Dear design office,

We build crushing plants for quarries. Big rocks jam the feed hopper, and today someone climbs in or an excavator is called. We want a stationary rock breaker to stand beside the hopper: a hydraulic hammer on a jointed, slewing arm, with its own electric-hydraulic power unit. We expect to sell 40 a year.

It stands on our concrete plinth, which has 24 M36 studs on a 1290 mm circle, standing 195 mm out. The rock lies 860 mm below the plinth's top. The power unit shares the plinth and has a plot of 2.2 by 1.4 m, with 2 m of height. Our crane and plinth allow 12 t for everything, without oil.

Measured from the pedestal's centre, the hammer must work upright anywhere from 5 to 7.5 m and press on the rock there with 40 kN. Its point must reach 10 m for raking. The hammer must swing through at least 135 degrees on the arm, to rake rock in and to fold away. The arm must turn round and round without having to be turned back, and make a half turn within 25 seconds. Hard granite needs blows of 2.5 kJ, at least 300 a minute.

The site gives 380 V, 50 Hz, from a 125 A outlet, and allows a 55 kW main motor. Shifts last ten hours, with hammering for up to a third of the time, in dust and rain, from -10 to 35 °C.

The operator must stand outside the arm's sweep and be able to stop everything from there. There must be a stop at the power unit too. If the power fails or a hose bursts, the arm has to stay where it is.

Many sites are a day's drive from a workshop. Their fitters have a crane and hand tools, and must be able to change hoses, seals and the hammer's worn parts themselves.

Regards,
Crushing plant engineering

**Design reasoning**

**Reach with an upright hammer**

The upright hammer settles the arm's proportions. From its pivot to the tool's point is 2.72 m, so with the rock 0.86 m below the plinth the pivot works 1.86 m above it. I put the boom's foot pin at 1.65 m, nearly level with that, so boom and dipper only have to open and close like a pair of compasses. With 5.68 m and 3.04 m between pins, and 40 to 145 degrees between the two, the upright tool covers 4.2 to 8.7 m. Stretched out, its point reaches 11.1 m. A telescopic boom would also cover the ring, but its slides would run in rock dust. Pins can be greased and sealed.

The boom is bent. Its dipper cylinder needs a base 1.25 m off the line from foot to pivot to have a good lever on the dipper's tail. A straight boom would carry that pin on lugs about 0.9 m tall; on the bent one it stands some 115 mm above the top plate.

Two lift cylinders of 120 bore stand either side of the boom. A single one of equal thrust would need 170 bore and a place under the boom. At 25 MPa each pushes 283 kN (11,310 mm²). With the boom level their lever is 0.956 m, which gives 540 kN·m. I estimate that the heaviest pose asks 19 MPa, still to be tested.

Pressing down uses their smaller side, 141 kN each. At 7.5 m the lever is 0.85 m, so they give 2 × 141 × 0.85 / 7.5 = 32 kN at the tool. The hammer's own weight, about 2.2 t, adds 22 kN.

The knee pin carries both cylinders on its overhung ends. From boss face to eye centre is 53 mm, so the 90 mm pin bends at 283,000 × 53 / 71,100 = 211 MPa. I make it of 42CrMo4 and of one diameter, with no shoulder to crack from.

The dipper cylinder has 140 bore and a 90 rod, and pushes 385 kN. Fully open it is 3.67 m between pins. If all of that were bare rod it would buckle at about 500 kN; the barrel raises this. Its margin over the 431 kN at which its valve opens is still to be calculated.

**Swinging the hammer**

A cylinder pinned straight to the hammer, 480 mm from its pivot, has a lever of only 184 mm at the ends of a 135 degree swing. Pulling, it gives 26 kN·m, and the hammer lying level needs about that for its weight alone. I use two rockers and a link instead. They give 155 degrees, with about 37 kN·m pulling at the outer end and 36 pushing at the inner one. The price is two more pivots to grease.

**Turning without winding up hoses**

Slewing cylinders can't go round for ever, so the turret rides on a bought ball ring with internal teeth, and the oil passes through a rotary union on the axis. A 125 cm³ motor at 25 MPa gives 497 N·m. Through 20:1 and 90/14 that is 64 kN·m, and I count on 50 after losses. Without losses the pinion would see 9.9 kN·m, from a gearbox rated at 10, which is a thin margin, and the closed brake can pass 20 × 0.6 = 12. Its maker must allow that, or a larger one is needed. At 25 L/min the turret turns at 9 degrees a second.

The union's slip ring has six ways, too few for ten solenoids. So 24 V and a data pair go up, and a driver board on the turret does the switching. The union is a wearing part, so it lifts out through a 280 mm hole in the turntable with the arm standing. Its hose ends inside the pedestal are reached through a hatch.

The foundation takes the lift cylinders' full moment: 4 × 540 / (24 × 1.29) = 70 kN in the worst stud, 86 MPa in an M36.

**The blow**

The hammer's piston is lifted by oil under a small shoulder and driven by oil on a larger one, helped by nitrogen at 16 bar. At 17 MPa the difference between the shoulders, 2,042 mm², gives 35 kN, and the gas at least 19 kN more. The valve shifts after 61 mm of lift, so a blow holds at least 3.3 kJ before losses. Even a full 75 mm lift takes only 0.32 L, so 140 L/min allows 440 blows a minute before losses. I expect 3.1 kJ and 390.

The cell of three steel blocks sits between a rubber and a polyurethane buffer inside a welded case, guided by acetal pads. The bars that retain the tool, and the bushes in which it slides, are held by plain cross pins that a fitter can drift out. For the bushes' pins the cell has to come out of the case first.

**Oil that stays put**

Each cylinder has a dual over-centre valve flanged on its cap, with a steel pipe to the rod end, so no hose holds a load. A spring-applied brake holds the slew. Along the boom the oil runs in six lines of 30 × 4 steel pipe, at least 85 mm apart so that a spanner fits each nut, with hoses at the joints and, on the hammer's two lines, over the boom's bend.

A 55 kW motor drives a 100 cm³ gear pump. With the pump between motor and tank the unit would be about 2.45 m long, too much for the plot, so pump and bell housing sit inside the tank, under the oil. Two 12 kW coolers stand in parallel. Hammering makes about 27 kW of heat, more than they carry off, so it can't go on all day. For a third of the time it averages 9 kW, but the arm's movements add to that, and a heat balance at 35 °C must settle the coolers' size.

The operator has a radio handset. Its stop, a lost signal or the button on the cabinet drops the pump's contactor and the valves' 24 V. The cabinet has no start button, as whoever pressed it would stand within the arm's sweep. A lamp on its door shows when the valves have their 24 V. The start button belongs outside the fence, out of reach from within, and a plugged M20 hole in the cabinet's floor is kept for the fence's cable.

**Forty a year, out of plate**

Forty is too few for casting patterns of this size, and welded plate can be repaired on site. Boom, dipper, turret and case are S355, cut and welded. Boom and dipper are hollow boxes, which keeps the mass down. Welding pulls plates out of line, so pin holes are line-bored and the slewing ring's seats faced afterwards. That asks for 5 mm of spare thickness at the seats. Boom and dipper are built lying on their backs, so that the diaphragms can be welded to the plate under the cylinder lugs before the box is closed.

Pivot pins are turned, induction hardened and ground. Their bushes are case-hardened 16MnCr5 and pressed in, so wear stays in parts that can be replaced. Lift and tilt cylinders share bore, rod diameter, gland and piston. Ring, gearbox, union, valves, pump, motor, filters and switchgear are bought.

On site the anchor is levelled on the studs and grouted. Then come pedestal, ring, turret with its drive and valves, and union; then boom, dipper, linkage and hammer, each on its pins. Hoses and cables go on last.

**Against the brief**

- Upright from 5 to 7.5 m: met, 4.2 to 8.7 m.
- Point at 10 m: met, 11.1 m.
- Pressing with 40 kN: met, 54 kN at 7.5 m, the worst place.
- Hammer swing of 135 degrees: met, 155.
- Endless slewing: met, with the hammer lifted over the power unit, which stands within the arm's reach. Half turn in 25 s: met, about 21 s with starting and stopping.
- 2.5 kJ and 300 blows a minute: to be tested; 3.1 kJ and 390 expected.
- 380 V, 125 A, 55 kW: met in normal work, with the motor drawing 103 A. A cylinder stalled on the relief valve takes about 69 kW, which the motor bears only briefly, and about 129 A, more than the outlet gives. This stays open: the pump must be unloaded in a stall, or be smaller.
- Plot: met, 1.99 by 1.23 m and 1.76 m high, hoses aside.
- 12 t dry: met on estimate. I reckon 9.9 t, give or take a tonne.
- Plinth studs: they fit 24 holes of 39 mm on 1290 mm. At the over-centre valves' 28 MPa the worst takes 96 MPa, where class 8.8 yields at 640. The buyer has yet to confirm that class and the concrete's hold, and to add four M16 studs for the power unit.
- Ten-hour shifts: not shown. Fatigue of the boom's and dipper's welds and of the knee pin has to be worked out before release.
- Staying put, and stopping from both places: provided for; valve leakage and the stop chain are to be tested.
- Keeping people out of the arm's sweep: missed. The cabinet stands inside it, so nobody may work there while the arm runs. A fence beyond the arm's 11.1 m reach must see to that, with a switch on its gate that drops the same contactor and 24 V. Its line has to be worked out with the buyer for each site, since rock must still get past it into the hopper. Whoever goes in padlocks the isolator, since the gate may fall shut.
- Dust, rain, -10 °C, and the oil's temperature over a ten-hour shift at 35 °C: to be tested. I am least sure of the cabinet door seal's squeeze, and of the cylinders' end cushions in cold oil.
- Service on site: to be tried on the first machine. Resealing the hammer also takes a nitrogen bottle and charging set. The return filter hangs 380 mm into the tank and stands 85 out, so it needs 465 mm over the lid to come out; the roof's edge is 547 above it.

**Open points**

The model that follows doesn't have these yet:
- Fence, gate switch and start button, with their cable. No machine is released without them.
- Unloading of the pump when a cylinder stalls, or a smaller pump.

design.py (build123d, millimetres) builds the pieces and their assembly, and ends with product, the parts list, where each made piece names the folder of its shop programs. Its other words: bodies: what moves as one, the first standing still; joins: how the copies of a body hold; joints: a tree, each at 0 in the pose drawn; stops: copies that meet at the end of a range; loops: pins that close a linkage; couples: gears, screws, belts and cables; cables: drawn only; order: each copy with the way it comes from, and how far; show: about six seconds of the product at work; stands: false if it is held, hung or bolted down; mounted: what a wall, door or bench holds; along: threaded on before the wire is fixed; digs: goes into the ground; yearly: how many are made in a year; spec: the ratings, loads, sizes and flows of such a product; drives: what moves each axis; tools: tool points with their payload; unit: two parts of one bought reducer or screw. Part 1 of 7:

FILE: design.py
"""Pedestal rock breaker boom: slewing turret, boom, dipper, boxed hammer and power unit."""

from contextlib import contextmanager
from functools import cache, partial
from math import acos, asin, atan2, copysign, cos, degrees, dist, pi, radians, sin, sqrt, tan
from typing import NamedTuple

from build123d import *


# Heights count from the top of the site's concrete plinth, which holds the anchor frame and the power unit.
# Each link is drawn in its side view: x along it, y up, z along its pins.


# ---------------------------------------------------------------- plane geometry

def polar(length, angle, origin=(0, 0)):
    return (origin[0] + length * cos(radians(angle)), origin[1] + length * sin(radians(angle)))


def turned(point, angle, origin=(0, 0)):
    return polar(point[1], angle + 90, polar(point[0], angle, origin))


def heading(a, b):
    return degrees(atan2(b[1] - a[1], b[0] - a[0]))


def corner_angle(a, b, opposite):
    """The angle between sides a and b of a triangle."""
    return degrees(acos((a * a + b * b - opposite * opposite) / (2 * a * b)))


def knuckle_of(a, from_a, b, from_b):
    """Where two bars that are pinned at a and b meet, to the right of the line from a to b."""
    return polar(from_a, heading(a, b) - corner_angle(from_a, dist(a, b), from_b), a)


def crossing(a, way_a, b, way_b):
    """Where two lines meet, each given by a point and a heading."""
    return polar(turned((b[0] - a[0], b[1] - a[1]), -way_b)[1] / sin(radians(way_a - way_b)), way_a, a)


def height(path, x):
    """The y of a path on the straight that spans x."""
    a, b = next(((p, q) for p, q in zip(path, path[1:]) if x <= q[0]), path[-2:])
    return a[1] + (b[1] - a[1]) * (x - a[0]) / (b[0] - a[0])


def about(centre, radius):
    """A node of a path that runs anticlockwise round a centre. Other nodes are corners, (x, y) or (x, y, radius)."""
    return (*centre, radius, "about")


def trace(nodes, closed=False):
    """Each node of a path as (centre, radius, heading in, turn); radius and turn are negative to the right."""
    rim = [node[2] if len(node) == 4 else 0 for node in nodes]
    legs = [heading(nodes[i - 1], nodes[i]) - degrees(asin((rim[i] - rim[i - 1]) / dist(nodes[i - 1][:2], nodes[i][:2]))) for i in range(len(nodes))]
    ins, outs = (legs, legs[1:] + legs[:1]) if closed else (legs[1:2] + legs[1:], legs[1:] + legs[-1:])
    bends = []
    for node, way_in, way_out in zip(nodes, ins, outs):
        if len(node) == 4:
            bends.append((node[:2], node[2], way_in, (way_out - way_in) % 360))
        else:
            turn = (way_out - way_in + 180) % 360 - 180
            radius = copysign(node[2], turn) if len(node) == 3 else 0
            bends.append((polar(radius / cos(radians(turn / 2)), way_in + turn / 2 + 90, node), radius, way_in, turn))
    return bends


def path_edges(nodes, right=0.0, closed=False):
    """The lines and arcs of a path, moved to its right."""
    arcs = [[polar(radius + right, way + turn * share - 90, centre) for share in (0, 0.5, 1)] for centre, radius, way, turn in trace(nodes, closed)]
    edges = []
    for i, arc in enumerate(arcs):
        if (i or closed) and dist(arcs[i - 1][2], arc[0]) > 1e-6:
            edges.append(Edge.make_line(arcs[i - 1][2], arc[0]))
        if dist(arc[0], arc[2]) > 1e-6:
            edges.append(Edge.make_three_point_arc(*arc))
    return edges


def outline(*nodes):
    """A flat shape with its face up."""
    face = Face(Wire(path_edges(nodes, closed=True)))
    return face if face.normal_at().Z > 0 else -face


def strip(nodes, left, thickness):
    """The edge view of a bent plate, from its side at `left` of the path to its side at `left + thickness`."""
    one, other = path_edges(nodes, -left), path_edges(nodes, -left - thickness)
    face = Face(Wire([*one, Edge.make_line(one[-1] @ 1, other[-1] @ 1), *other, Edge.make_line(one[0] @ 0, other[0] @ 0)]))
    return face if face.normal_at().Z > 0 else -face


def rectangle(x0, y0, x1, y1, radius=0):
    return outline(*((x, y, radius) for x, y in ((x0, y0), (x1, y0), (x1, y1), (x0, y1))))


def half_section(*nodes):
    """The half section (r, z) of a round piece, ready to revolve about Z."""
    return Plane.XZ * outline(*nodes)


def hexagon(flats, z=0):
    return Pos(0, 0, z) * outline(*(polar(flats / sqrt(3), 60 * k) for k in range(6)))


def circle_of(diameter, count, start=0.0, origin=(0, 0)):
    return [polar(diameter / 2, start + 360 * k / count, origin) for k in range(count)]


def corners(x, y):
    return [(x, y), (-x, y), (-x, -y), (x, -y)]


# ---------------------------------------------------------------- holes

UP, DOWN = (0, 0, 1), (0, 0, -1)
FLOOR = (Align.CENTER, Align.CENTER, Align.MIN)
COARSE = {3: 0.5, 4: 0.7, 5: 0.8, 6: 1, 8: 1.25, 10: 1.5, 12: 1.75, 16: 2, 20: 2.5, 24: 3, 30: 3.5, 36: 4, 42: 4.5}
CLEARANCE = {3: 3.4, 4: 4.5, 5: 5.5, 6: 6.6, 8: 9, 10: 11, 12: 13.5, 16: 17.5, 20: 22, 24: 26, 30: 33, 36: 39, 42: 44}
DRILL_POINT = tan(radians(31))  # a 118 degree point's length per mm of radius
LEAD_IN = 1


class Bore(NamedTuple):
    at: tuple
    along: tuple
    d: float
    depth: float  # of the full diameter
    through: bool = False
    tap: float = 0
    pitch: float = 0
    tap_depth: float = 0
    reamed: bool = False
    sink: float = 0
    face: tuple = ()  # diameter and depth of a flat counterbore ahead of `at`


def drilled(at, along, d, depth, through=False, reamed=False):
    return Bore(at, along, d, depth, through, reamed=reamed)


def tapped(at, along, size, length, pitch=None, through=False, on_to=0):
    pitch = pitch or COARSE[size]
    return Bore(at, along, size - pitch, length if through else max(on_to, length + 2 * pitch), through, size, pitch, length)


def faced(hole, d, depth):
    """The hole, begun at the floor of a spot face or counterbore."""
    rest = {"depth": hole.depth - depth, "tap_depth": max(0, hole.tap_depth - depth)} if hole.through else {}
    return hole._replace(at=tuple(Vector(hole.at) + Vector(hole.along) * depth), face=(d, depth), **rest)


def plate_holes(points, d, thickness):
    return [drilled((*p, thickness), DOWN, d, thickness, through=True) for p in points]


def plate_threads(points, size, thickness, pitch=None):
    return [tapped((*p, thickness), DOWN, size, thickness, pitch, through=True) for p in points]


def pin_bores(points, d, thickness):
    return [Bore((*p, thickness), DOWN, d, thickness, True, reamed=True, sink=d + 2 * LEAD_IN) for p in points]


@cache
def cutter(hole):
    r, end = hole.d / 2, hole.depth
    side = [(hole.tap / 2, 0), (hole.tap / 2, hole.tap_depth)] if hole.tap else [(hole.sink / 2, 0), (r, hole.sink / 2 - r)] if hole.sink else [(r, 0)]
    if hole.tap and not hole.through:
        side.append((r, hole.tap_depth))
    if hole.reamed and hole.sink and hole.through:
        side += [(r, end - LEAD_IN), (r + LEAD_IN, end)]
    elif not (hole.tap and hole.through):
        side.append((r, end))
    top = [(0, -hole.face[1]), (hole.face[0] / 2, -hole.face[1]), (hole.face[0] / 2, 0)] if hole.face else [(0, 0)]
    return Solid.revolve(half_section(*top, *side, (0, end if hole.through else end + r * DRILL_POINT)), 360, Axis.Z)


def drill(holes):
    """Cuts the holes from the part that is being built."""
    for way in dict.fromkeys((hole.along, hole.d) for hole in holes):
        add([cutter(hole._replace(at=0, along=0)).moved(Plane(origin=hole.at, z_dir=hole.along).location) for hole in holes if (hole.along, hole.d) == way], mode=Mode.SUBTRACT)


# ---------------------------------------------------------------- axes and pose

FOOT = (0, 1650)
BOOM_LENGTH, BOOM_ANGLE = 5680, 33
DIPPER_LENGTH, DIPPER_ANGLE = 3040, -74
HAMMER_ANGLE = 5
LIFT_BASE = (640, 935)  # on the turret
KNEE, DIPPER_BASE, PIVOT = (2230, 975), (3000, 1255), (BOOM_LENGTH, 0)  # on the boom
TAIL, TILT_BASE, ROCKER_PIN, NOSE = (-915, 280), (450, 610), (2570, 30), (DIPPER_LENGTH, 0)  # on the dipper
LINK_PIN, TOOL_AXIS = (480, -25), 335  # on the hammer
ROCKER_LENGTH = LINK_LENGTH = 580
LINK_END = turned(LINK_PIN, HAMMER_ANGLE - DIPPER_ANGLE, NOSE)
KNUCKLE = knuckle_of(LINK_END, LINK_LENGTH, ROCKER_PIN, ROCKER_LENGTH)
WELD_GAP = 0.1
SQUEEZE = 1  # how far a free lip, plug or pad stands into the face that it presses on

# ---------------------------------------------------------------- pivots

MAIN_PIN, PIN, PIN_PLAY = 90, 80, 0.2  # pressing a bush in takes 0.08 of the play
SEAT = {MAIN_PIN: 105, PIN: 95}  # H7, for bushes and dust seals
BUSH_LENGTH, BUSH_PRESS, DUST_SEAL, CASE_PRESS = 80, 0.1, 8, 0.2
SIDE_GAP, SHIM, SHIM_RIM = 3, 2.5, 25
FLAG_T, FLAG_R, FLAG_TIP, FLAG_REACH, FLAG_SEAT, FLAG_BOLT = 20, 68, 30, 125, 60, 16
COLLAR_D, COLLAR_T, COLLAR_BOLT = 125, 40, 16
EYE_R, EYE_W, EYE_FLAT = 80, 100, 110
EYE_FORK, LUG_T = EYE_W / 2 + SIDE_GAP, 40
GREASE_THREAD, GREASE_PITCH, GREASE_CROSS, GREASE_WAY, GREASE_OFF = 20, 1.5, 8, 12, 22
BUSH_GROOVE, BUSH_FEED, EYE_NIPPLE = (1.5, 8), 6, 25  # a rod eye's nipple stands on its flank, toward the neck

# ---------------------------------------------------------------- pedestal and slew drive

ANCHOR_D, ANCHOR_H, ANCHOR_WALL, ANCHOR_T, ANCHOR_FOOT_BORE = 1120, 60, 20, 40, 840
FLANGE_D, FLANGE_T, FLANGE_BORE = 1400, 50, 1060
ANCHOR_STUD, ANCHOR_STUD_H, ANCHOR_STUDS = 36, 195, circle_of(1290, 24, 7.5)  # what stands out of the plinth, into which the site casts them
DRUM_D, DRUM_H, DRUM_WALL = 1160, 460, 20
TOP_FLANGE_D, SEAT_PLATE, FACED_T = 1360, 55, 50  # the ring's seats are faced on the finished weldments
SPIGOT_PLAY, RACE_GAP = 0.2, 4  # on the diameter
FLANGE_Z = ANCHOR_H + ANCHOR_T
DRUM_Z = FLANGE_Z + FLANGE_T
RING_Z = DRUM_Z + DRUM_H + FACED_T
RING_D, RING_H, RING_STEP, RACE_D, BALL_D = 1490, 100, 16, 1340, 40
RING_BOLT, INNER_BOLTS, OUTER_BOLTS = 24, circle_of(1260, 36, 5), circle_of(1424, 36, 5)
DECK = RING_Z + RING_STEP + RING_H + FACED_T  # the turntable's top
MODULE, RING_TEETH, PINION_TEETH, SHIFT, BACKLASH, PRESSURE_ANGLE = 12, 90, 14, 0.5, 0.6, 20
PINION_AT, PINION_W = (-MODULE * (RING_TEETH - PINION_TEETH) / 2, 0), 100
PINION_D = MODULE * (PINION_TEETH + 2 + 2 * SHIFT)
SPLINES, SPLINE_MINOR, SPLINE_MAJOR, SPLINE_W = 10, 72, 82, 12  # ISO 14 straight-sided spline
GEARBOX_RATIO, GEARBOX_SPIGOT, GEARBOX_FLANGE, GEARBOX_H, PINION_DROP = 20, 270, 30, 300, 62
GEARBOX_BOLTS, BRAKE_SCREWS, GEARBOX_SEAT = circle_of(350, 12, 15), circle_of(200, 4, 45), (410, 2)
BRAKE_H, SLEW_MOTOR_FLANGE, SLEW_MOTOR_H, SLEW_PORT_Y = 80, 20, 200, 35
CARRIER_W, CARRIER_T, CARRIER_D, CARRIER_Z = 300, 25, 1110, DRUM_Z + DRUM_H  # a bridge under the top flange, in which the union hangs
UNION_D, UNION_H, UNION_STEM, UNION_HEAD, UNION_FLATS, UNION_Z, UNION_TOP = 190, 300, 110, 170, 140, 420, 1000
UNION_FLANGE, UNION_SCREWS, UNION_PORT_Z = (200, 25), corners(80, 80), 70
CENTRE_HOLE = 280  # the union lifts out through it, flange and all, with the arm standing
DRIVER_D, DRIVER_T, DRIVER_FLOAT, DRIVER_BOLTS = 370, 15, 3, circle_of(330, 4, 45)  # the hole's split cover, which takes the union's stem round
HATCH, HATCH_WAY, HATCH_LAP, HATCH_T = (400, 280, 40), 130, 40, 6  # width, height and corners of the way in to the union's ports and the ring's teeth
SOCKET_D, SOCKET_L, SOCKET_OUT = 56, 60, 20


class Port(NamedTuple):
    """An ISO 9974-1 port, on whose flat face the stud's soft seal bears, and the hose that it takes."""
    size: int
    pitch: float
    flats: int
    hose: int
    bore: int
    spot_face: int
    elbow_h: int = 26


LARGE, MEDIUM, SMALL = Port(33, 2, 41, 38, 22, 50), Port(27, 2, 32, 30, 16, 40), Port(18, 1.5, 24, 20, 10, 30)
WIDE = Port(42, 2, 50, 44, 31, 60, 32)  # the return from the turret to the coolers, in which the hammer's oil runs at 3 m/s
PORT_DEPTH, SPOT_DEPTH, STUD, HOSE_END_L, ELBOW_L, TEE_L = 20, 1, 16, 80, 76, 115
TEST_THREAD, TEST_PITCH, TEST_STUD, GAUGE_D = 14, 1.5, 12, 63  # test couplings and the pressure gauge
GROMMET_HOLES, GROMMET_RIM = {SMALL: 36, LARGE: 60, WIDE: 70}, (8, 5)  # each hole in the drum passes its hose's end
GLAND_THREAD, CONTROL_CABLE, POWER_CABLE, EARTH_WIRE = 20, 10, 32, 7
# each service: its port, its bearing and height on the drum, its bearing and height on the union's head
SERVICES = {"drain": (SMALL, -42, 235, 90, 950), "pressure": (LARGE, -23, 290, -135, 905), "return": (WIDE, -58, 290, 135, 905)}
SOCKET_WAY, SOCKET_Z = -45, 520  # the control cable's gland

# ---------------------------------------------------------------- turret

LIFT_Y = 345
CHEEK_Y, CHEEK_T, CHEEK_REAR, CHEEK_RING_D, CHEEK_RING_T = LIFT_Y + EYE_FORK, 40, -555, 200, 15
SHELF_Z, SHELF_END, SHELF_T, BRACKET_T, BRACKET_H = 1495, -1000, 12, 20, 115
WINDOW, SMALL_WINDOW, LIFTING_HOLE = (-117, 135, 1100), (-420, 1445, -275, 1522), (-207, 1750)
CHEEK_EDGE = [(600, DECK), about(LIFT_BASE, 92), (525, 1045, 90), (112, 1792, 130), (-268, 1792, 110), (CHEEK_REAR, SHELF_Z), (CHEEK_REAR, DECK)]
GUSSET_X, GUSSET_T, GUSSET_W, GUSSET_H = -280, 25, 215, 610
FRONT_FOOT, FRONT_LEAN, FRONT_L, FRONT_T, FRONT_WINDOW = 490, 119, 680, 25, (175, 390)
FOOT_FLAG_WAY, LIFT_FLAG_WAY = -100, 160
CHEEK_SCREWS = [(-230, 1405), (325, 1300), (-190, 925), (535, 875)]
SHELF_SCREWS = [(x, s * (CHEEK_Y + CHEEK_T / 2)) for x in (-640, -900) for s in (1, -1)]
BANK_AT, BANK, BANK_PITCH, BANK_ROW, BANK_BOLTS = (-800, -40), (200, 460, 130), 64, 40, corners(70, 250)
BANK_INLET_Y, BANK_INLET_Z, BANK_OUTLET_X, BANK_FOOT = 195, 70, -60, 18
MANIFOLD_X, MANIFOLD, MANIFOLD_SCREWS = 240, (90, 280, 100), [(-30, 70), (-30, -70)]
GALLERIES = {"raise": (28, 95), "lower": (72, 45)}  # height, outlets' y
BOX_AT, BOX, BOX_WALL, BOX_POST, BOX_GLAND_Z = (-800, 325), (220, 130, 70), 4, 12, 19  # the valve driver's box
BOX_BOLTS, LID_SCREWS = [(0, 78), (0, -78)], corners(102, 57)
BOARD, BOARD_T, BOARD_SCREWS = (160, 100), 1.6, corners(75, 45)

# ---------------------------------------------------------------- boom

BOOM_HALF, COVER_HALF, COVER_T, SIDE_T, KNEE_T = 220, 235, 16, 12, 16
SIDE_IN = BOOM_HALF - SIDE_T
REAR_LEG, FRONT_LEG = 27, -16.4  # the headings of the boom's two legs
FLARE_AT, FLARE, FLARE_TOP, FLARE_BOTTOM = 335, 14, 315, -111  # the foot widens from here, in the rear leg's frame
BOOM_TOP = [turned((FLARE_AT, FLARE_TOP), REAR_LEG), (1974, 1462, 1084), (5295, 347)]
BOOM_BOTTOM = [turned((FLARE_AT, FLARE_BOTTOM), REAR_LEG), (1964, 807, 1516), (5172, -19, 384), (5400, -33)]
REAR_SEAM, FRONT_SEAM, FORK_SEAM = ((1425, 400), (1505, 1500)), ((2725, 400), (2385, 1500)), 5225
FOOT_BOSS_D, FOOT_HALF = 200, CHEEK_Y - CHEEK_RING_T - SIDE_GAP
FOOT_TOP_END, FOOT_BOTTOM_END = polar(FOOT_BOSS_D / 2 + WELD_GAP, 100), polar(FOOT_BOSS_D / 2 + WELD_GAP, -85)
BACKING_W, BACKING_T, DIAPHRAGM_T, DIAPHRAGM_NOTCH = 30, 6, 10, 45
DIAPHRAGMS = {"rear": (REAR_LEG, 1300), "lug": (FRONT_LEG, 2300), "middle": (FRONT_LEG, 2600), "front": (FRONT_LEG, 3900)}
KNEE_BOSS_D, KNEE_SPIGOT, KNEE_TUBE, KNEE_TUBE_WALL, KNEE_IN = 190, 160, 159, 20, 190
KNEE_OUT, KNEE_SCREW_Z, KNEE_SCREW_WAY = LIFT_Y - EYE_FORK, 62, 130  # the pin's locking screw sits where bending strains it least
DIPPER_HALF = 172
FORK_Y, FORK_R, DOUBLER_T, DOUBLER_START = DIPPER_HALF + SIDE_GAP, 110, 12, 4900
FORK_T = BOOM_HALF - FORK_Y
PIVOT_RING_D, PIVOT_RING_T, PIVOT_FLAG_WAY, FLAG_BOSS_D = 150, 20, 170, 50
PIVOT_HALF = BOOM_HALF + DOUBLER_T + PIVOT_RING_T
LIFTING_EYE, BASE_FLAG_WAY = (1995, 1490), 168
BOOM_VENT = (2530, 895)

# ---------------------------------------------------------------- pipes

PIPE_D, PIPE_WALL, PIPE_BEND = 30, 4, 90  # EN 10305-4 tube
PIPE_PITCH, PIPE_RISE = 85, 50  # room for a spanner on each nut
TWIN_W, TWIN_FOOT, SINGLE_W, SINGLE_PITCH, SADDLE_T, CAP_H, CLAMP_SCREW = 140, 120, 92, 60, 25, 30, 12
DIPPER_LANE, TILT_LANE, SPLAY = PIPE_PITCH / 2, 130, 70
HAMMER_LANE = TILT_LANE + PIPE_PITCH
FRONT_PIPE_START, FRONT_PIPE_L, SPLAY_AT, SPLAY_L = 2690, 2970, 2540, 230
FOOT_PIPE_L, FOOT_CLAMP, CROWN_PIPE_L, CROWN_CLAMP = 270, 175, 150, 15  # from the pipes' corner over the foot, and from the knee's crown
REAR_CLAMPS, KNEE_CLAMPS, FRONT_CLAMPS, TIP_CLAMP = (560, 800, 1150), (1480, 2500), (2790, 3160, 3700, 4400, 5030), 2880  # no pipe's end stands 0.2 m past a clamp
HAMMER_PIPE_SPAN, COUPLING_GAP = (470, 1235), 20
SIDE_PIPE, SIDE_CLAMPS = ((672, 172), (1690, 105)), (140, 930)
SHUT_OFF_L = 110

# ---------------------------------------------------------------- dipper and linkage

DIPPER_IN, DIPPER_T, TAIL_T, DIPPER_COVER_HALF, NOSE_R = 138, 12, 20, 165, 100
TAIL_TIP, SHOULDER = (-1008, 365), (-783, 692, 158)
DIPPER_EDGE = [(-200, -NOSE_R, 250), about(NOSE, NOSE_R), SHOULDER, TAIL_TIP, about(TAIL, 88), (-570, 208, 350)]
BACK_WAY = heading(SHOULDER, NOSE) + degrees(asin(NOSE_R / dist(SHOULDER[:2], NOSE)))
DIPPER_BACK = [TAIL_TIP, SHOULDER, polar(NOSE_R, BACK_WAY + 90, NOSE)]
TAIL_SEAM, BELLY_START = ((540, -200), (70, 700)), -90
CLOSER_FROM, CLOSER_WAY, CLOSER_L = (BELLY_START - WELD_GAP, -NOSE_R), 143.5, 1020  # the plate that closes the tail carries the belly's pull on, through a butt weld that fills the V between them
PIVOT_BOSS_D, LINK_BOSS_D, TAIL_BOSS_D = 160, 140, 130
TAIL_VENTS, NOSE_VENTS, TAIL_FLAG_WAY, TILT_FLAG_WAY = [(-143, 340), (-220, 360)], [(2675, 40), (2730, 40)], 75, -172
FACING_T, FACING_INSET, NOSE_FACING_X = 8, 12, 2375  # the doublers round the pins at tail and nose
ROCKER_R, ROCKER_W = 70, 90
LINK_W, LINK_T, LINK_IN, LINK_WEB_T = 100, 25, 110, 20
NOTCH_X, NOTCH_R, NOTCH_RIM = 136, 64, (8, 70)  # the web's notch for the rod's eye, and the strip that lines it
GUARD_D, GUARD_L, GUARD_ROOM, GUARD_SEAT = 44, 26, (32, 14), 4  # the cups that shield the knuckle's grease nipples
WEAR_PLATE = (1700, 2850, 150)  # on the belly, where rock strikes it: start, end, half width

# ---------------------------------------------------------------- cylinders


class Size(NamedTuple):
    bore: int
    tube: int
    rod: int
    stop: float  # the width of the ring on the gland's nose that the piston meets
    throttle: float  # past the rod end's cushion: at full speed it keeps the trapped oil under 200 bar, warm or cold

    @property
    def head(self):
        return self.bore + 56

    @property
    def seat(self):
        """The head's bore, in which the piston's seal passes the port untouched."""
        return self.bore + 4


class Ram(NamedTuple):
    size: Size
    stroke: int
    closed: int
    neck: int
    pin: int  # in the rod's eye
    band: int  # where a band round the barrel steadies the pipe

    @property
    def gland_end(self):
        return CAP_END + PISTON_L + self.stroke + GLAND_L


SIZE_120, SIZE_140 = Size(120, 140, 85, 4.5, 2.5), Size(140, 160, 90, 6, 3)
RAMS = {"Lift": Ram(SIZE_120, 1250, 1880, 30, MAIN_PIN, 480), "Dipper": Ram(SIZE_140, 1520, 2145, 80, PIN, 410), "Tilt": Ram(SIZE_120, 1000, 1670, 80, PIN, 270)}
CAP_L, CAP_SPIGOT, CAP_RECESS, CAP_PORT, CAP_FLAT, CAP_BEVEL = 80, 10, (70, 68), 38, 7, 9
CAP_END = EYE_FLAT + CAP_L + CAP_SPIGOT
PISTON_L, PISTON_PILOT, PISTON_BOLT, PISTON_BOLT_L = 80, 15, 36, 150
SPEAR_L, SPEAR_WALL, SPEAR_PLAY, COLLAR_TAPER = 30, 4, 0.2, 18  # the end cushions
NOSE_RECESS, BYPASS_OFF, THROTTLE_WAY, CHECK_VALVE, CHECK_PRESS, CHECK_WAY = 1, 5.5, (5, 26), (5.5, 8), 0.08, 4  # the ways past the rod end's cushion
CAP_THROTTLE, CAP_THROTTLE_X, CAP_THROTTLE_WAY = 2.2, 47, (5, 32)  # the way past the cap end's cushion
GLAND_L, GLAND_FLANGE, GLAND_NOSE, GLAND_SCREW = 150, 35, 12, 12
HEAD_L, HEAD_PORT, HEAD_FLAT = 150, 74, 4
HEAD_SOCKET, TUBE_SKIM, TUBE_LEAD_IN = 40, 0.6, (0.3, 2)
GLAND_PORT_Z = HEAD_PORT + GLAND_L - GLAND_FLANGE - HEAD_L
NECK_D, NECK_THREAD, NECK_PITCH, NECK_STUD = 98, 56, 2, 70
GUIDE_W, GUIDE_T, STEEL_GAP, PISTON_SEAL, ROD_SEAL, WIPER, CORD = 20, 2.5, 0.4, (7.5, 12), (7.5, 10), (5, 8), 5
PISTON_GUIDES, PISTON_SEAL_Z, PISTON_RING_Z, GLAND_GUIDES, ROD_SEAL_Z, GLAND_RING_Z = (8, 52), 34, 73, (56, 90), 120, 75
VALVE_BLOCK, PORT_BLOCK, PORT_PIPE_Z, PIPE_SOCKET, OIL_WAY = (64, 56, 29.5), (60, 50, 60), 35, 16, 18
HOLDING_VALVE, VALVE_SCREWS, VALVE_STUD = (80, 90, 50), corners(22, 18), 14
RAM_PIPE_START = EYE_FLAT + CAP_PORT + HOLDING_VALVE[0] / 2 + VALVE_STUD
STAY_T, STAY_BAND = 15, 12

# ---------------------------------------------------------------- hammer; its levels count from its pivot

EAR_R, BRACKET_Y, HAMMER_FLANGE_T = 108, -260, 35
HAMMER_FLANGE, HAMMER_BOLT = (-88, 618, 290), 30  # rear, front, half width
HAMMER_BOLTS = [(x, s * 255) for x in (-50, 160, 370, 580) for s in (1, -1)] + [(x, s * 85) for x in (-50, 580) for s in (1, -1)]
CASE_TOP, CASE_BOTTOM, SOLE_T = BRACKET_Y - HAMMER_FLANGE_T, -1905, 45
CELL_HALF, CELL_REAR, PAD_T, PAD_W, CASE_T, REAR_T = 155, 200, 20, 200, 25, 20
CASE_IN = CELL_HALF + PAD_T + 0.5
CASE_REAR = [(5, CASE_TOP), (5, -1254, 60), (TOOL_AXIS - CASE_IN, -1375, 80), (TOOL_AXIS - CASE_IN, CASE_BOTTOM)]  # inner face
CLAW_Y, CLAW_L, CLAWS = -1775, 100, (((84, CASE_BOTTOM + 4.5), 70.5), ((572.5, CASE_BOTTOM + 3.5), 104.5))  # wear plates: foot and lean
CASE_EDGE = [(-50, CASE_TOP), (-50, -1232, 80), (128, -1378, 60), (128, CLAW_Y, 60), (82, CASE_BOTTOM), (572, CASE_BOTTOM), (538, CLAW_Y, 60), (538, CASE_TOP)]
SOLE = (72, 580, 220)
RIB_X, RIB_H, RIB_W, RIB_T = (55, 265, 475), 230, 40, 12
HOSE_PORT_Y, GAS_Y, RETAINER_Y, GAS_HOLE = -890, -567, -1690, 70
BUFFER_T, BUFFER_SPIGOT, BUFFER_PRELOAD, FRONT_HEAD_L, BLOCK_L, BACK_HEAD_L = 25, (50, 20), 10, 580, 580, 330
HEAD_Y = CASE_BOTTOM + BUFFER_T
BLOCK_Y = HEAD_Y + FRONT_HEAD_L
BACK_Y = BLOCK_Y + BLOCK_L
CELL_TOP = BACK_Y + BACK_HEAD_L
TIE_ROD, TIE_RODS, TIE_GRIP, TIE_THREAD, TIE_NUT_H = 42, corners(100, 110), 70, 85, 34
DOWEL, DOWEL_L, DOWELS, LIFTING_THREAD, LIFTING_THREADS = 20, 50, [(0, 125), (0, -125)], 24, [(-15, 70), (-15, -70)]
DOWEL_PLAY = 0.05  # an m6 dowel is pressed into the block below, and the block above slips over it with a hole of 20 E7
TOOL_D, TOOL_L, TOOL_TIP_Y, POINT_L, POINT_TIP, TOOL_SLIDE, TOOL_FLAT = 135, 1230, -2720, 260, 14, 65, 49.5
TOOL_BUSH_D, TOOL_BUSH_BORE, LOWER_BUSH_L, UPPER_BUSH_L, BUSH_SEAT_L, THRUST_BORE = 175, 135.5, 140, 160, 480, 120
RETAINER, RETAINER_OFF, STOP_PIN, BUSH_PIN_OUT, BUSH_PIN_Z = (80, 40, 190), 70, 25, 4, (70, 400)
TOOL_GREASE_Z, TOOL_GROOVE, GREASE_WINDOW = (112, 434), (2, 10), 60  # each bush's feed; the upper one, under the thrust lip, is greased with the tool pressed home
STOP_PIN_X = (RETAINER[2] + STOP_PIN) / 2 + 0.1
LAND_D, LOWER_ROD, UPPER_ROD, NOSE_D, PISTON_PLAY, BLOW_STROKE, CUSHION = 145, 135, 125, 115, 0.1, 105, 30
PISTON_STEPS = (66, 265, 335, 405, 485, 500, 740)  # nose, lower rod, lower land, neck, upper land, stop, upper rod
PISTON_Y = TOOL_TIP_Y + TOOL_L + TOOL_SLIDE - CUSHION
BALANCING_GROOVE, BALANCING_PITCH = (1, 3), 16  # rings in the lands that even out the pressure round them
HOUSING_D, HOUSING_GROOVES, GAS_CHAMBER, GAS_RING_D = 180, (32, 48), (140, 220), 160  # 3.6 litres of nitrogen, charged to 16 bar
HOUSING_PLAY, HOUSING_RING_Z, LEAK_Z, LEAK_GROOVE, LEAK_HOLE, SEAL_LEAD_IN = 0.04, 40, 68, (3, 8), 6, (3, 30)
HOUSING_CONE = (HOUSING_D - LAND_D) / 2 * DRILL_POINT
LOWER_HOUSING_L, UPPER_HOUSING_L = 110, 130
VALVE_X, GALLERY_Y, SPOOL_D, SPOOL_STEM, SPOOL_STROKE, ADJUSTER_NEEDLE = -150, 58, 50, 36, 36, 100
VALVE_CAP_L, VALVE_CAP_HEAD, SPOOL_Z = 72, (60, 18), 320
SPOOL_STEPS = (62, 118, 144, 200)  # lower land, neck, upper land, stem
SPOOL_SEAT = 5  # the width of the cone on the spool's foot, with which it lands on the 118 degree floor of its bore
LOWER_PORT_Z, SIGNAL_Z, VENT_Z, DRAIN_PORT_Z, UPPER_PORT_Z, FEED_Z, STEM_VENT_Z = 154, 211, 255, 390, 428, 472, 549  # oil ways in the block
CHAMBER_D, SPOOL_CHAMBER_D, WIDE_CHAMBER, NARROW_CHAMBER, CUSHION_D = 165, 58, 32, 20, 145.2  # a ring chamber at each port
BUSH_PLAY, SPOOL_PLAY, STOP_PIN_PLAY, PIN_PLUG = 0.08, 0.04, 0.1, (26, 25)
PLUG, PLUG_PITCH, PLUG_L = 20, 1.5, 12
ACCUMULATOR_Z, ACCUMULATOR_D, ACCUMULATOR_T, ACCUMULATOR_SCREWS = 195, 290, 54, circle_of(256, 12, 15)
LENS, LENS_KNEE, LENS_FLOOR, LENS_RADII, PLENUM, PLENUM_RING_D = (180, 36), (156, 22), 72, (8, 25, 40), (208, 8), 224  # 1.2 litres, charged to 90 bar
DIAPHRAGM_SEAT, BEAD, BEAD_CIRCLE, BEAD_GROOVE, BUTTON = 2, 9, 210, (11, 4), (56, 7)  # each shell takes half of the diaphragm and of its bead, which they squeeze by 1
FRONT_PAD_Z, BACK_PAD_Z, PAD_SCREWS = 330, 160, [(0, 55), (0, -55)]
PAD_H, PAD_BEVEL, STOOL_W, STOOL_SCREWS, STOOL_SINK = 160, 6, 140, corners(60, 50), (26, 17)
STOOL_H = TOOL_AXIS - CASE_REAR[0][0] - CELL_REAR - (CASE_IN - CELL_HALF)

# ---------------------------------------------------------------- power unit

UNIT_AT, UNIT_ANGLE, UNIT_L, UNIT_W = (985, 2500), 24, 1500, 1000
TUBE, TUBE_WALL, SILL_H, POST_H = 60, 4, 100, 1230
SILL_STUDS = (120, UNIT_L - 120)  # for M16 studs in the plinth
EAVES_Z = SILL_H + POST_H + TUBE
ROOF_PITCH, ROOF_T, ROOF_OVER, ROOF_LIP, ROOF_SPAN = 30, 3, 100, 25, (-130, 1820)
RIDGE_Z = EAVES_Z + UNIT_W / 2 * tan(radians(ROOF_PITCH))
GABLE_T, GABLE_X = 10, (25, UNIT_L - 35)
TANK_L, TANK_W, TANK_H, TANK_T, PUMP_WALL_T, LID_T = 700, 870, 650, 4, 12, 10  # 370 litres to the lid
MOTOR_Z, MOTOR_SHAFT, MOTOR_FOOT_Z, MOTOR_FLANGE, MOTOR_SPIGOT, MOTOR_L = 420, 65, 250, 550, 450, 770  # IEC 250M B35
MOTOR_FLANGE_T, BELL_FLANGE_T, BELL_L, PUMP_L, MOTOR_BOLTS = 22, 20, 250, 220, circle_of(500, 8, 22.5)
MOTOR_FEET = [(x, s * 203) for x in (168, 517) for s in (1, -1)]
GASKET_T, GASKET_SET, PUMP_RING_T, MANHOLE_RING_T = 2, 1.6, 40, 25  # gaskets, free and squeezed; rings that are thick enough for blind threads
MOTOR_X, PUMP_SCREWS = TANK_L + GASKET_SET + BELL_FLANGE_T, circle_of(181, 2)
MANHOLE_D, MANHOLE_RIM, MANHOLE_T, MANHOLE_SCREWS = 300, 390, 8, circle_of(350, 12, 15)
FILTER_AT, RETURN_AT, BREATHER_AT, SWITCH_AT, DRAIN_AT, SOCKET_AT = (630, -150), (150, -330), (340, 200), (650, 290), (60, -20), (340, 0)  # on the lid
GAUGE_X, GAUGE_LEVELS, GAUGE_STUD = 200, (80, 580), 18  # on the tank's far side
RELIEF_AT, DROP_PIPE = (640, -395), (42, 3, 400)  # the main relief valve's way into the tank, and on under the oil: diameter, wall, length
FILTER_BOLTS, RETURN_BOLTS = [(0, 65), (0, -65)], [(0, 75), (0, -75)]
COOLER, COOLER_X, COOLER_Z, COOLER_BAR, COOLER_BOLTS = (500, 500, 130), (345, 1130), 1045, (60, 12), corners(215, 220)
CABINET, CABINET_Z, CABINET_T, CABINET_RIM, CABINET_LUG_T = (270, 1000, 780), 545, 3, 60, 15  # depth, width, height
MOUNTING_PLATE, MOUNTING_T = (-420, -285, 420, 320), 6
DOOR_GAP, DOOR_PLAY, DOOR_BEND, DOOR_RELIEF = 20, 2, 3, 2  # the door is a tray, whose folded edges end just short of the rim
DOOR_SEAL, DOOR_SEAL_WALL, DOOR_SEAL_INSET = (20, 28), 2.5, 38  # squeezed by 8, it presses with 190 N in all
GEAR_Z, EARTH_STUDS, STUD_FLANGE, LUG_REACH = CABINET_T + MOUNTING_T, [(400, -230), (-390, -230)], (14, 1.5), 32
CABINET_BOLTS, DOOR_STOPS = corners(470, 330), corners(450, 310)
HINGE_D, HINGE_L, HINGE_PIN, HINGE_LIFT, HINGE_RING, HINGE_Y = 16, 80, 9, 29, 1.5, 270  # weld-on bullet hinges
LOCK_AT, LOCK_PLATE, LOCK_SPINDLE, LOCK_SQUARE, TONGUE = (360, -260), (35, 90, 8), 12, 8, (98, 20, 4)
LATCH_CRANK, LATCH_ROD, ROD_GUIDE_Y, ROD_TIP_Y, ROD_SHOE, ROD_SCREW = 24, (16, 4), 280, 312, (20, 10), (8, 4.2)  # the rod that latches the door's top corner
ISOLATOR_SHAFT, ISOLATOR_GRIP, HANDLE_REACH = 8, 14, 36  # the square shaft, and how far it enters the handle's coupling
HANDSET = (240, 110, 100)  # stowed on the cabinet's floor
LAMPS, SELECTOR, STOP_BUTTON = [(-320, 290), (-225, 290), (-130, 290)], (-225, 215), (-320, 135)
BUTTONS, BUTTON_HOLE = [(-225, 135), (-130, 135), (-280, 55), (-165, 55)], 22.5  # the third is a lamp; none starts the pump, as the door stands within the arm's sweep
# switchgear on the cabinet's back: place, size
SWITCHGEAR = {"Isolator": ((320, 200), (110, 170, 110)), "Contactor": ((190, 200), (120, 170, 150)), "Soft starter": ((190, -110), (160, 280, 200)),
              "Fan breakers": ((20, 230), (90, 100, 80)), "Power supply": ((-120, 230), (90, 130, 120)), "Safety relay": ((-270, 230), (45, 100, 115)),
              "Controller": ((-200, -60), (240, 130, 80)), "Radio receiver": ((-360, 230), (60, 100, 90))}
INLET_X, INLET_FLANGE, INLET_HOLE, INLET_SCREWS = 360, (130, 8), 90, corners(52, 52)  # IEC 60309, 125 A
CABLE_HOLES = {"motor": (190, 50), "near fan": (45, GLAND_THREAD), "far fan": (-5, GLAND_THREAD), "sensor": (-130, GLAND_THREAD), "control": (-260, GLAND_THREAD), "aerial": (-330, GLAND_THREAD),
               "fence": (-195, GLAND_THREAD)}  # plugged until the fence's gate switch and start button are wired in


# ================================================================ plain forms that many pieces share

def make_plate(shape, thickness, holes=()):
    with BuildPart() as plate:
        extrude(shape, thickness, dir=UP)
        if holes:
            drill(holes)
    return plate.part


def make_disc(outer, inner, thickness, holes=()):
    with BuildPart() as disc:
        with BuildSketch():
            Circle(outer / 2)
            if inner:
                Circle(inner / 2, mode=Mode.SUBTRACT)
        extrude(amount=thickness)
        if holes:
            drill(holes)
    return disc.part


def make_round(*nodes, holes=()):
    with BuildPart() as piece:
        revolve(half_section(*nodes), Axis.Z)
        if holes:
            drill(holes)
    return piece.part


def make_boss(outer, bore, length, edge=2):
    """A tube with broken edges and a lead-in at each end of its bore."""
    r, inner = outer / 2, bore / 2
    return make_round((inner + LEAD_IN, 0), (r - edge, 0), (r, edge), (r, length - edge), (r - edge, length), (inner + LEAD_IN, length), (inner, length - LEAD_IN), (inner, LEAD_IN))


def make_box_tube(width, depth, length, holes=()):
    with BuildPart() as tube:
        with BuildSketch():
            RectangleRounded(width, depth, 2 * TUBE_WALL)
            RectangleRounded(width - 2 * TUBE_WALL, depth - 2 * TUBE_WALL, TUBE_WALL, mode=Mode.SUBTRACT)
        extrude(amount=length)
        if holes:
            drill(holes)
    return tube.part


def make_pipe(nodes):
    with BuildPart() as pipe:
        route = Wire(path_edges(nodes))
        with BuildSketch(Plane(origin=nodes[0], z_dir=(*polar(1, heading(*nodes[:2])), 0))):
            Circle(PIPE_D / 2)
            Circle(PIPE_D / 2 - PIPE_WALL, mode=Mode.SUBTRACT)
        sweep(path=route)
    return pipe.part


def between(shape, start=None, end=None):
    """What lies of a side view between two seams, each given from bottom to top."""
    with BuildSketch() as part:
        add(shape)
        for seam, keep in ((start, Keep.TOP), (end, Keep.BOTTOM)):
            if seam:
                split(bisect_by=Plane(origin=seam[0], z_dir=(*polar(1, heading(*seam) - 90), 0)), keep=keep)
    return part.face()


# ================================================================ pivots

def grease_thread(at, along, depth):
    return tapped(at, along, GREASE_THREAD, 14, GREASE_PITCH, on_to=depth)


def past_collar(end, bush, d):
    """A nipple's thread in a pin's end, off the axis to pass the collar's bolt, and its way on to a bush."""
    at, along = (GREASE_OFF, 0, end), UP if bush > end else DOWN
    return [grease_thread(at, along, 0), drilled(at, along, GREASE_WAY, abs(bush - end) + 6), drilled((d / 2, 0, bush), (-1, 0, 0), GREASE_CROSS, d / 2 - GREASE_OFF)]


def cross_hole(z, d):
    return drilled((0, d / 2, z), (0, -1, 0), CLEARANCE[COLLAR_BOLT], d, through=True)


class Pin(NamedTuple):
    d: int
    span: float  # from the flag's underside to the far face of the fork
    bushes: tuple  # the middles of those that it greases, from the flag
    collar: bool = False
    bolt: int = 40  # the length of the flag's bolt

    @property
    def length(self):
        return self.span + (COLLAR_T + 3 if self.collar else 0)

    @property
    def holes(self):
        """Each bush takes its grease from the nearer end."""
        near, far = [z for z in self.bushes if z <= self.span / 2], [z for z in self.bushes if z > self.span / 2]
        feed = lambda z: drilled((self.d / 2, 0, -z), (-1, 0, 0), GREASE_CROSS, self.d / 2)
        holes = [hole for z in near for hole in (feed(z), grease_thread((0, 0, FLAG_T), DOWN, FLAG_T + z + 6))]
        for z in far:
            holes += past_collar(-self.length, -z, self.d) if self.collar else [feed(z), grease_thread((0, 0, -self.length), UP, self.length - z + 6)]
        return holes + [cross_hole(-self.span - COLLAR_T / 2, self.d)] * self.collar


LINK_HALF, TAIL_HALF = FORK_Y + LUG_T, DIPPER_IN + TAIL_T + FACING_T
PINS = {"Foot pin": Pin(MAIN_PIN, 2 * (CHEEK_Y + CHEEK_T), (107, 769)), "Pivot pin": Pin(MAIN_PIN, 2 * PIVOT_HALF, (129, 375)),
        "Cylinder pin": Pin(PIN, 2 * (EYE_FORK + LUG_T), (93,)), "Tail pin": Pin(PIN, 2 * TAIL_HALF, (), bolt=50),
        "Link pin": Pin(PIN, 2 * LINK_HALF, (97, 333), collar=True),
        "Knuckle pin": Pin(PIN, 2 * LINK_HALF, (), collar=True)}  # the rod eyes and the knuckle's bosses have their own nipples, so that no hole weakens the tail and knuckle pins


def make_pin(pin):
    r, end = (pin.d - PIN_PLAY) / 2, -pin.length
    return make_round((0, end), (r - 2, end), (r, end + 5), (r, 0), (FLAG_SEAT / 2, 0), (FLAG_SEAT / 2, FLAG_T - 3), (FLAG_SEAT / 2 - 3, FLAG_T), (0, FLAG_T), holes=pin.holes)


KNEE_PIN_HALF = LIFT_Y + EYE_FORK + COLLAR_T + 3
KNEE_PIN_HOLES = ([hole for s in (1, -1) for hole in (cross_hole(s * (LIFT_Y + EYE_FORK + COLLAR_T / 2), MAIN_PIN), *past_collar(s * KNEE_PIN_HALF, s * LIFT_Y, MAIN_PIN))]
                  + [drilled((MAIN_PIN / 2, 0, KNEE_IN + KNEE_SCREW_Z), (-1, 0, 0), CLEARANCE[16], 14)])


def make_knee_pin():
    """Of one diameter, so that its overhung ends bend on no shoulder."""
    r = (MAIN_PIN - PIN_PLAY) / 2
    half = [(r, KNEE_PIN_HALF - 5), (r - 2, KNEE_PIN_HALF), (0, KNEE_PIN_HALF)]
    return make_round(*[(x, -z) for x, z in half[::-1]], *half, holes=KNEE_PIN_HOLES)


FLAG_HOLES = plate_holes([(0, 0)], FLAG_SEAT + 0.5, FLAG_T) + plate_holes([(FLAG_REACH, 0)], CLEARANCE[FLAG_BOLT], FLAG_T)


def make_flag():
    return make_plate(outline(about((0, 0), FLAG_R), about((FLAG_REACH, 0), FLAG_TIP)), FLAG_T, FLAG_HOLES)


COLLAR_FLAT = COLLAR_D / 2 - 4.5
COLLAR_HOLES = [cross_hole(COLLAR_T / 2, COLLAR_D)]


def make_collar(d=PIN):
    with BuildPart() as collar:
        add(make_boss(COLLAR_D, d + 0.2, COLLAR_T))
        Box(COLLAR_D, 2 * COLLAR_FLAT, COLLAR_T, align=FLOOR, mode=Mode.INTERSECT)  # flats for the bolt's head and nut
        drill(COLLAR_HOLES)
    return collar.part


def groove(r, deep, z, width):
    return [(r, z), (r + deep, z), (r + deep, z + width), (r, z + width)]


def bush_feeds(d):
    """The smaller bush also takes grease from outside, in a rod's eye."""
    r = (SEAT[d] + BUSH_PRESS) / 2
    return [drilled((0, s * r, BUSH_LENGTH / 2), (0, -s, 0), BUSH_FEED, r - d / 2 + 1, through=True) for s in (1, -1) if d == PIN]

def make_bush(d):
    """Ring grooves spread the grease."""
    r, outer, (deep, wide), feeds = d / 2, (SEAT[d] + BUSH_PRESS) / 2, BUSH_GROOVE, bush_feeds(d)
    inside, outside = groove(r, deep, (BUSH_LENGTH - wide) / 2, wide), groove(outer, -deep, (BUSH_LENGTH - wide) / 2, wide) if feeds else []
    return make_round((r + 1, 0), (outer - 1, 0), (outer, 3), *outside, (outer, BUSH_LENGTH - 3), (outer - 1, BUSH_LENGTH), (r + 1, BUSH_LENGTH), (r, BUSH_LENGTH - 1), *inside[::-1], (r, 1), holes=feeds)


def make_dust_seal(d):
    r = (SEAT[d] + CASE_PRESS) / 2
    return make_round((d / 2 + 2, 0), (r, 0), (r, DUST_SEAL), (d / 2 - SQUEEZE, DUST_SEAL), (d / 2 - SQUEEZE, DUST_SEAL - 2))


def make_shim(d):
    return make_disc(d + 2 * SHIM_RIM, d + 0.6, SHIM)


# ================================================================ pedestal

def make_anchor_collar():
    return make_disc(ANCHOR_D, ANCHOR_D - 2 * ANCHOR_WALL, ANCHOR_H)


ANCHOR_HOLES, BASE_HOLES = (plate_holes(ANCHOR_STUDS, CLEARANCE[ANCHOR_STUD], thickness) for thickness in (ANCHOR_T, FLANGE_T))
TOP_FLANGE_HOLES = plate_holes(INNER_BOLTS, CLEARANCE[RING_BOLT], FACED_T)
LIP_BORE, SPIGOT_D = RACE_D - RACE_GAP + SPIGOT_PLAY, RACE_D + RACE_GAP - SPIGOT_PLAY


def make_anchor_foot():
    """Spreads the pedestal's weight on the grout."""
    return make_disc(ANCHOR_D - 2 * (ANCHOR_WALL + WELD_GAP), ANCHOR_FOOT_BORE, ANCHOR_T)


def make_anchor_flange():
    return make_disc(FLANGE_D, FLANGE_BORE - 40, ANCHOR_T, ANCHOR_HOLES)


def make_base_flange():
    return make_disc(FLANGE_D, FLANGE_BORE - 40, FLANGE_T, BASE_HOLES)


def make_top_flange():
    """What the facing leaves of its rim centres the inner ring."""
    r, lip, bore = TOP_FLANGE_D / 2, LIP_BORE / 2, FLANGE_BORE / 2
    return make_round((bore, 0), (r, 0), (r, SEAT_PLATE), (lip, SEAT_PLATE), (lip, FACED_T), (bore, FACED_T), holes=TOP_FLANGE_HOLES)


def radial(way, z, radius):
    """The mouth and direction of a hole that points at the axis."""
    return (*polar(radius, way), z), (*polar(-1, way), 0)


DRUM_HOLES = [drilled(*radial(way, z - DRUM_Z, DRUM_D / 2), d, DRUM_WALL + 10, through=True) for way, z, d in
              [(s[1], s[2], GROMMET_HOLES[s[0]]) for s in SERVICES.values()] + [(SOCKET_WAY, SOCKET_Z, SOCKET_D), (-83, 540, 25)]]
DRUM_MIDDLE = (DRUM_D - DRUM_WALL) / 2
HATCH_ARC, HATCH_H = degrees((HATCH[0] + 2 * HATCH_LAP) / DRUM_MIDDLE), HATCH[1] + 2 * HATCH_LAP
HATCH_SCREWS = [(degrees(across / DRUM_MIDDLE), up) for across, up in corners((HATCH[0] + HATCH_LAP) / 2, (HATCH[1] + HATCH_LAP) / 2)]
DRUM_HOLES += [tapped(*radial(HATCH_WAY + way, DRUM_H / 2 + up, DRUM_D / 2), 10, DRUM_WALL + 1, through=True) for way, up in HATCH_SCREWS]
HATCH_HOLES = [drilled(*radial(HATCH_ARC / 2 + way, HATCH_H / 2 + up, DRUM_D / 2 + HATCH_T), CLEARANCE[10], HATCH_T + 1, through=True) for way, up in HATCH_SCREWS]


def hatch_at(out):
    """The hatch is cut before the drum is rolled, so its edges point at the axis: its outline on a plane `out` from there."""
    wide, high, radius = HATCH
    place = lambda p: Vector(*turned((out, out * tan(p.X / DRUM_MIDDLE)), HATCH_WAY), DRUM_H / 2 + p.Y)
    edges = rectangle(-wide / 2, -high / 2, wide / 2, high / 2, radius).outer_wire().order_edges()
    return Face(Wire([Edge.make_line(place(e @ 0), place(e @ 1)) if e.geom_type == GeomType.LINE else Edge.make_three_point_arc(*(place(e @ t) for t in (0, 0.5, 1))) for e in edges]))


def make_drum():
    with BuildPart() as drum:
        add(make_disc(DRUM_D, DRUM_D - 2 * DRUM_WALL, DRUM_H, DRUM_HOLES))
        loft([hatch_at(DRUM_D / 2 - 3 * DRUM_WALL), hatch_at(DRUM_D / 2 + DRUM_WALL)], ruled=True, mode=Mode.SUBTRACT)
    return drum.part


def make_hatch_cover():
    with BuildPart() as cover:
        revolve(Plane.XZ * rectangle(DRUM_D / 2, 0, DRUM_D / 2 + HATCH_T, HATCH_H), Axis.Z, HATCH_ARC)
        drill(HATCH_HOLES)
    return cover.part


def make_grommet(kind):
    """It is split, and goes round its hose."""
    r, bore, (rim, high), end = GROMMET_HOLES[kind] / 2 + SQUEEZE, kind.hose / 2 + 0.25, GROMMET_RIM, -DRUM_WALL - 4
    return make_round((bore + 2, end), (r - 3, end), (r, -DRUM_WALL), (r, 0), (r + rim, 0), (r + rim, high, 3), (bore + 2, high), (bore, high - 2), (bore, end + 2))


CARRIER_HOLES = plate_holes([(0, 0)], UNION_D + 2, CARRIER_T) + plate_threads(UNION_SCREWS, 12, CARRIER_T)


def make_union_carrier():
    with BuildPart() as carrier:
        with BuildSketch():
            Circle(CARRIER_D / 2)
            Rectangle(CARRIER_W, 2 * CARRIER_D, mode=Mode.INTERSECT)
        extrude(amount=CARRIER_T)
        drill(CARRIER_HOLES)
    return carrier.part


def socket_holes(size, pitch):
    return plate_threads([(0, 0)], size, SOCKET_L, pitch)


def make_socket(size, pitch):
    r = SOCKET_D / 2 - WELD_GAP
    return make_round((0, 0), (r - 2, 0), (r, 2), (r, SOCKET_L - 2), (r - 2, SOCKET_L), (0, SOCKET_L), holes=socket_holes(size, pitch))


# ================================================================ slew drive

def gear(teeth, thinner, root, tip):
    """The outline of a shifted involute gear with a tooth on +x; the root is what the cutting rack's corner leaves."""
    angle, pitch = radians(PRESSURE_ANGLE), MODULE * teeth / 2
    base, half = pitch * cos(angle), (MODULE * (pi / 2 + 2 * SHIFT * tan(angle)) - thinner) / 2
    involute = lambda r: half / pitch + tan(angle) - angle - tan(acos(base / r)) + acos(base / r)
    deep = pitch - root
    corner, run = half + deep * tan(angle), deep / tan(angle)
    fillet = [(sqrt(root ** 2 + s * s), (corner + s) / pitch - atan2(s, root)) for s in (run * k / 5 for k in range(6))] if deep > 0 else [(root, involute(root))]
    flank = [(r, involute(r)) for r in (fillet[-1][0] + (tip - fillet[-1][0]) * k / 6 for k in range(7))]
    edges = []
    for k in range(teeth):
        at = lambda r, a: Vector(polar(r, degrees(a) + 360 * k / teeth))
        for s in (1, -1):
            edges += [Edge.make_spline([at(r, s * a) for r, a in curve]) for curve in (fillet, flank) if len(curve) > 1]
        edges.append(Edge.make_three_point_arc(at(tip, -flank[-1][1]), at(tip, 0), at(tip, flank[-1][1])))
        edges.append(Edge.make_three_point_arc(at(root, fillet[0][1]), at(root, pi / teeth), at(root, 2 * pi / teeth - fillet[0][1])))
    return Face(Wire(edges))


def spline_corners(play=0.0):
    half = SPLINE_W / 2 - play
    along = lambda d: sqrt((d / 2 - play) ** 2 - half ** 2)
    tooth = [(along(SPLINE_MINOR), -half), (along(SPLINE_MAJOR), -half), (along(SPLINE_MAJOR), half), (along(SPLINE_MINOR), half)]
    return [turned(p, 360 * k / SPLINES) for k in range(SPLINES) for p in tooth]


def make_pinion():
    with BuildPart() as pinion:
        extrude(gear(PINION_TEETH, BACKLASH, PINION_D / 2 - 2.25 * MODULE, PINION_D / 2), PINION_W, dir=UP)
        extrude(outline(*spline_corners()), PINION_W, mode=Mode.SUBTRACT)
    return pinion.part


END_PLATE_T, END_SCREWS = 12, [(18, 0), (-18, 0)]
END_PLATE_HOLES = plate_holes(END_SCREWS, CLEARANCE[12], END_PLATE_T)


def make_pinion_end_plate():
    return make_disc(110, 0, END_PLATE_T, END_PLATE_HOLES)


INNER_RING_HOLES = [tapped((*p, 0), UP, RING_BOLT, 48) for p in INNER_BOLTS]
BALL_Z = (RING_H + RING_STEP) / 2


def make_inner_ring():
    pitch = MODULE * (RING_TEETH / 2 + SHIFT)
    with BuildPart() as ring:
        Cylinder((RACE_D - RACE_GAP) / 2, RING_H, align=FLOOR)
        chamfer(ring.edges().sort_by(Axis.Z)[0], LEAD_IN)
        with Locations((0, 0, BALL_Z)):
            Torus(RACE_D / 2, BALL_D / 2)
        extrude(gear(RING_TEETH, -BACKLASH, pitch - MODULE, pitch + 1.25 * MODULE), RING_H, dir=UP, mode=Mode.SUBTRACT)
        drill(INNER_RING_HOLES)
    return ring.part


RING_NIPPLES = [grease_thread(*radial(way, BALL_Z - RING_STEP, RING_D / 2), 56) for way in (-60, 30, 120, 210)]


def make_outer_ring():
    with BuildPart() as ring:
        add(make_boss(RING_D, RACE_D + RACE_GAP, RING_H))
        with Locations((0, 0, BALL_Z - RING_STEP)):
            Torus(RACE_D / 2, BALL_D / 2 + 0.1, mode=Mode.SUBTRACT)
        drill(plate_holes(OUTER_BOLTS, CLEARANCE[RING_BOLT], RING_H) + RING_NIPPLES)
    return ring.part


def make_race_seal(way):
    """A lip seal that sits on one race (way 1: the inner) and wipes the other's face."""
    seat = RACE_D / 2 - 1.95 * way  # leaves room for the glue
    return make_round((seat, 8), (seat + 5 * way, 8), (seat + 13 * way, 0), (seat + 9 * way, 0), (seat + 3 * way, 4), (seat, 4))


GEARBOX_HOLES = [tapped((*p, GEARBOX_H), DOWN, 16, 35) for p in BRAKE_SCREWS]
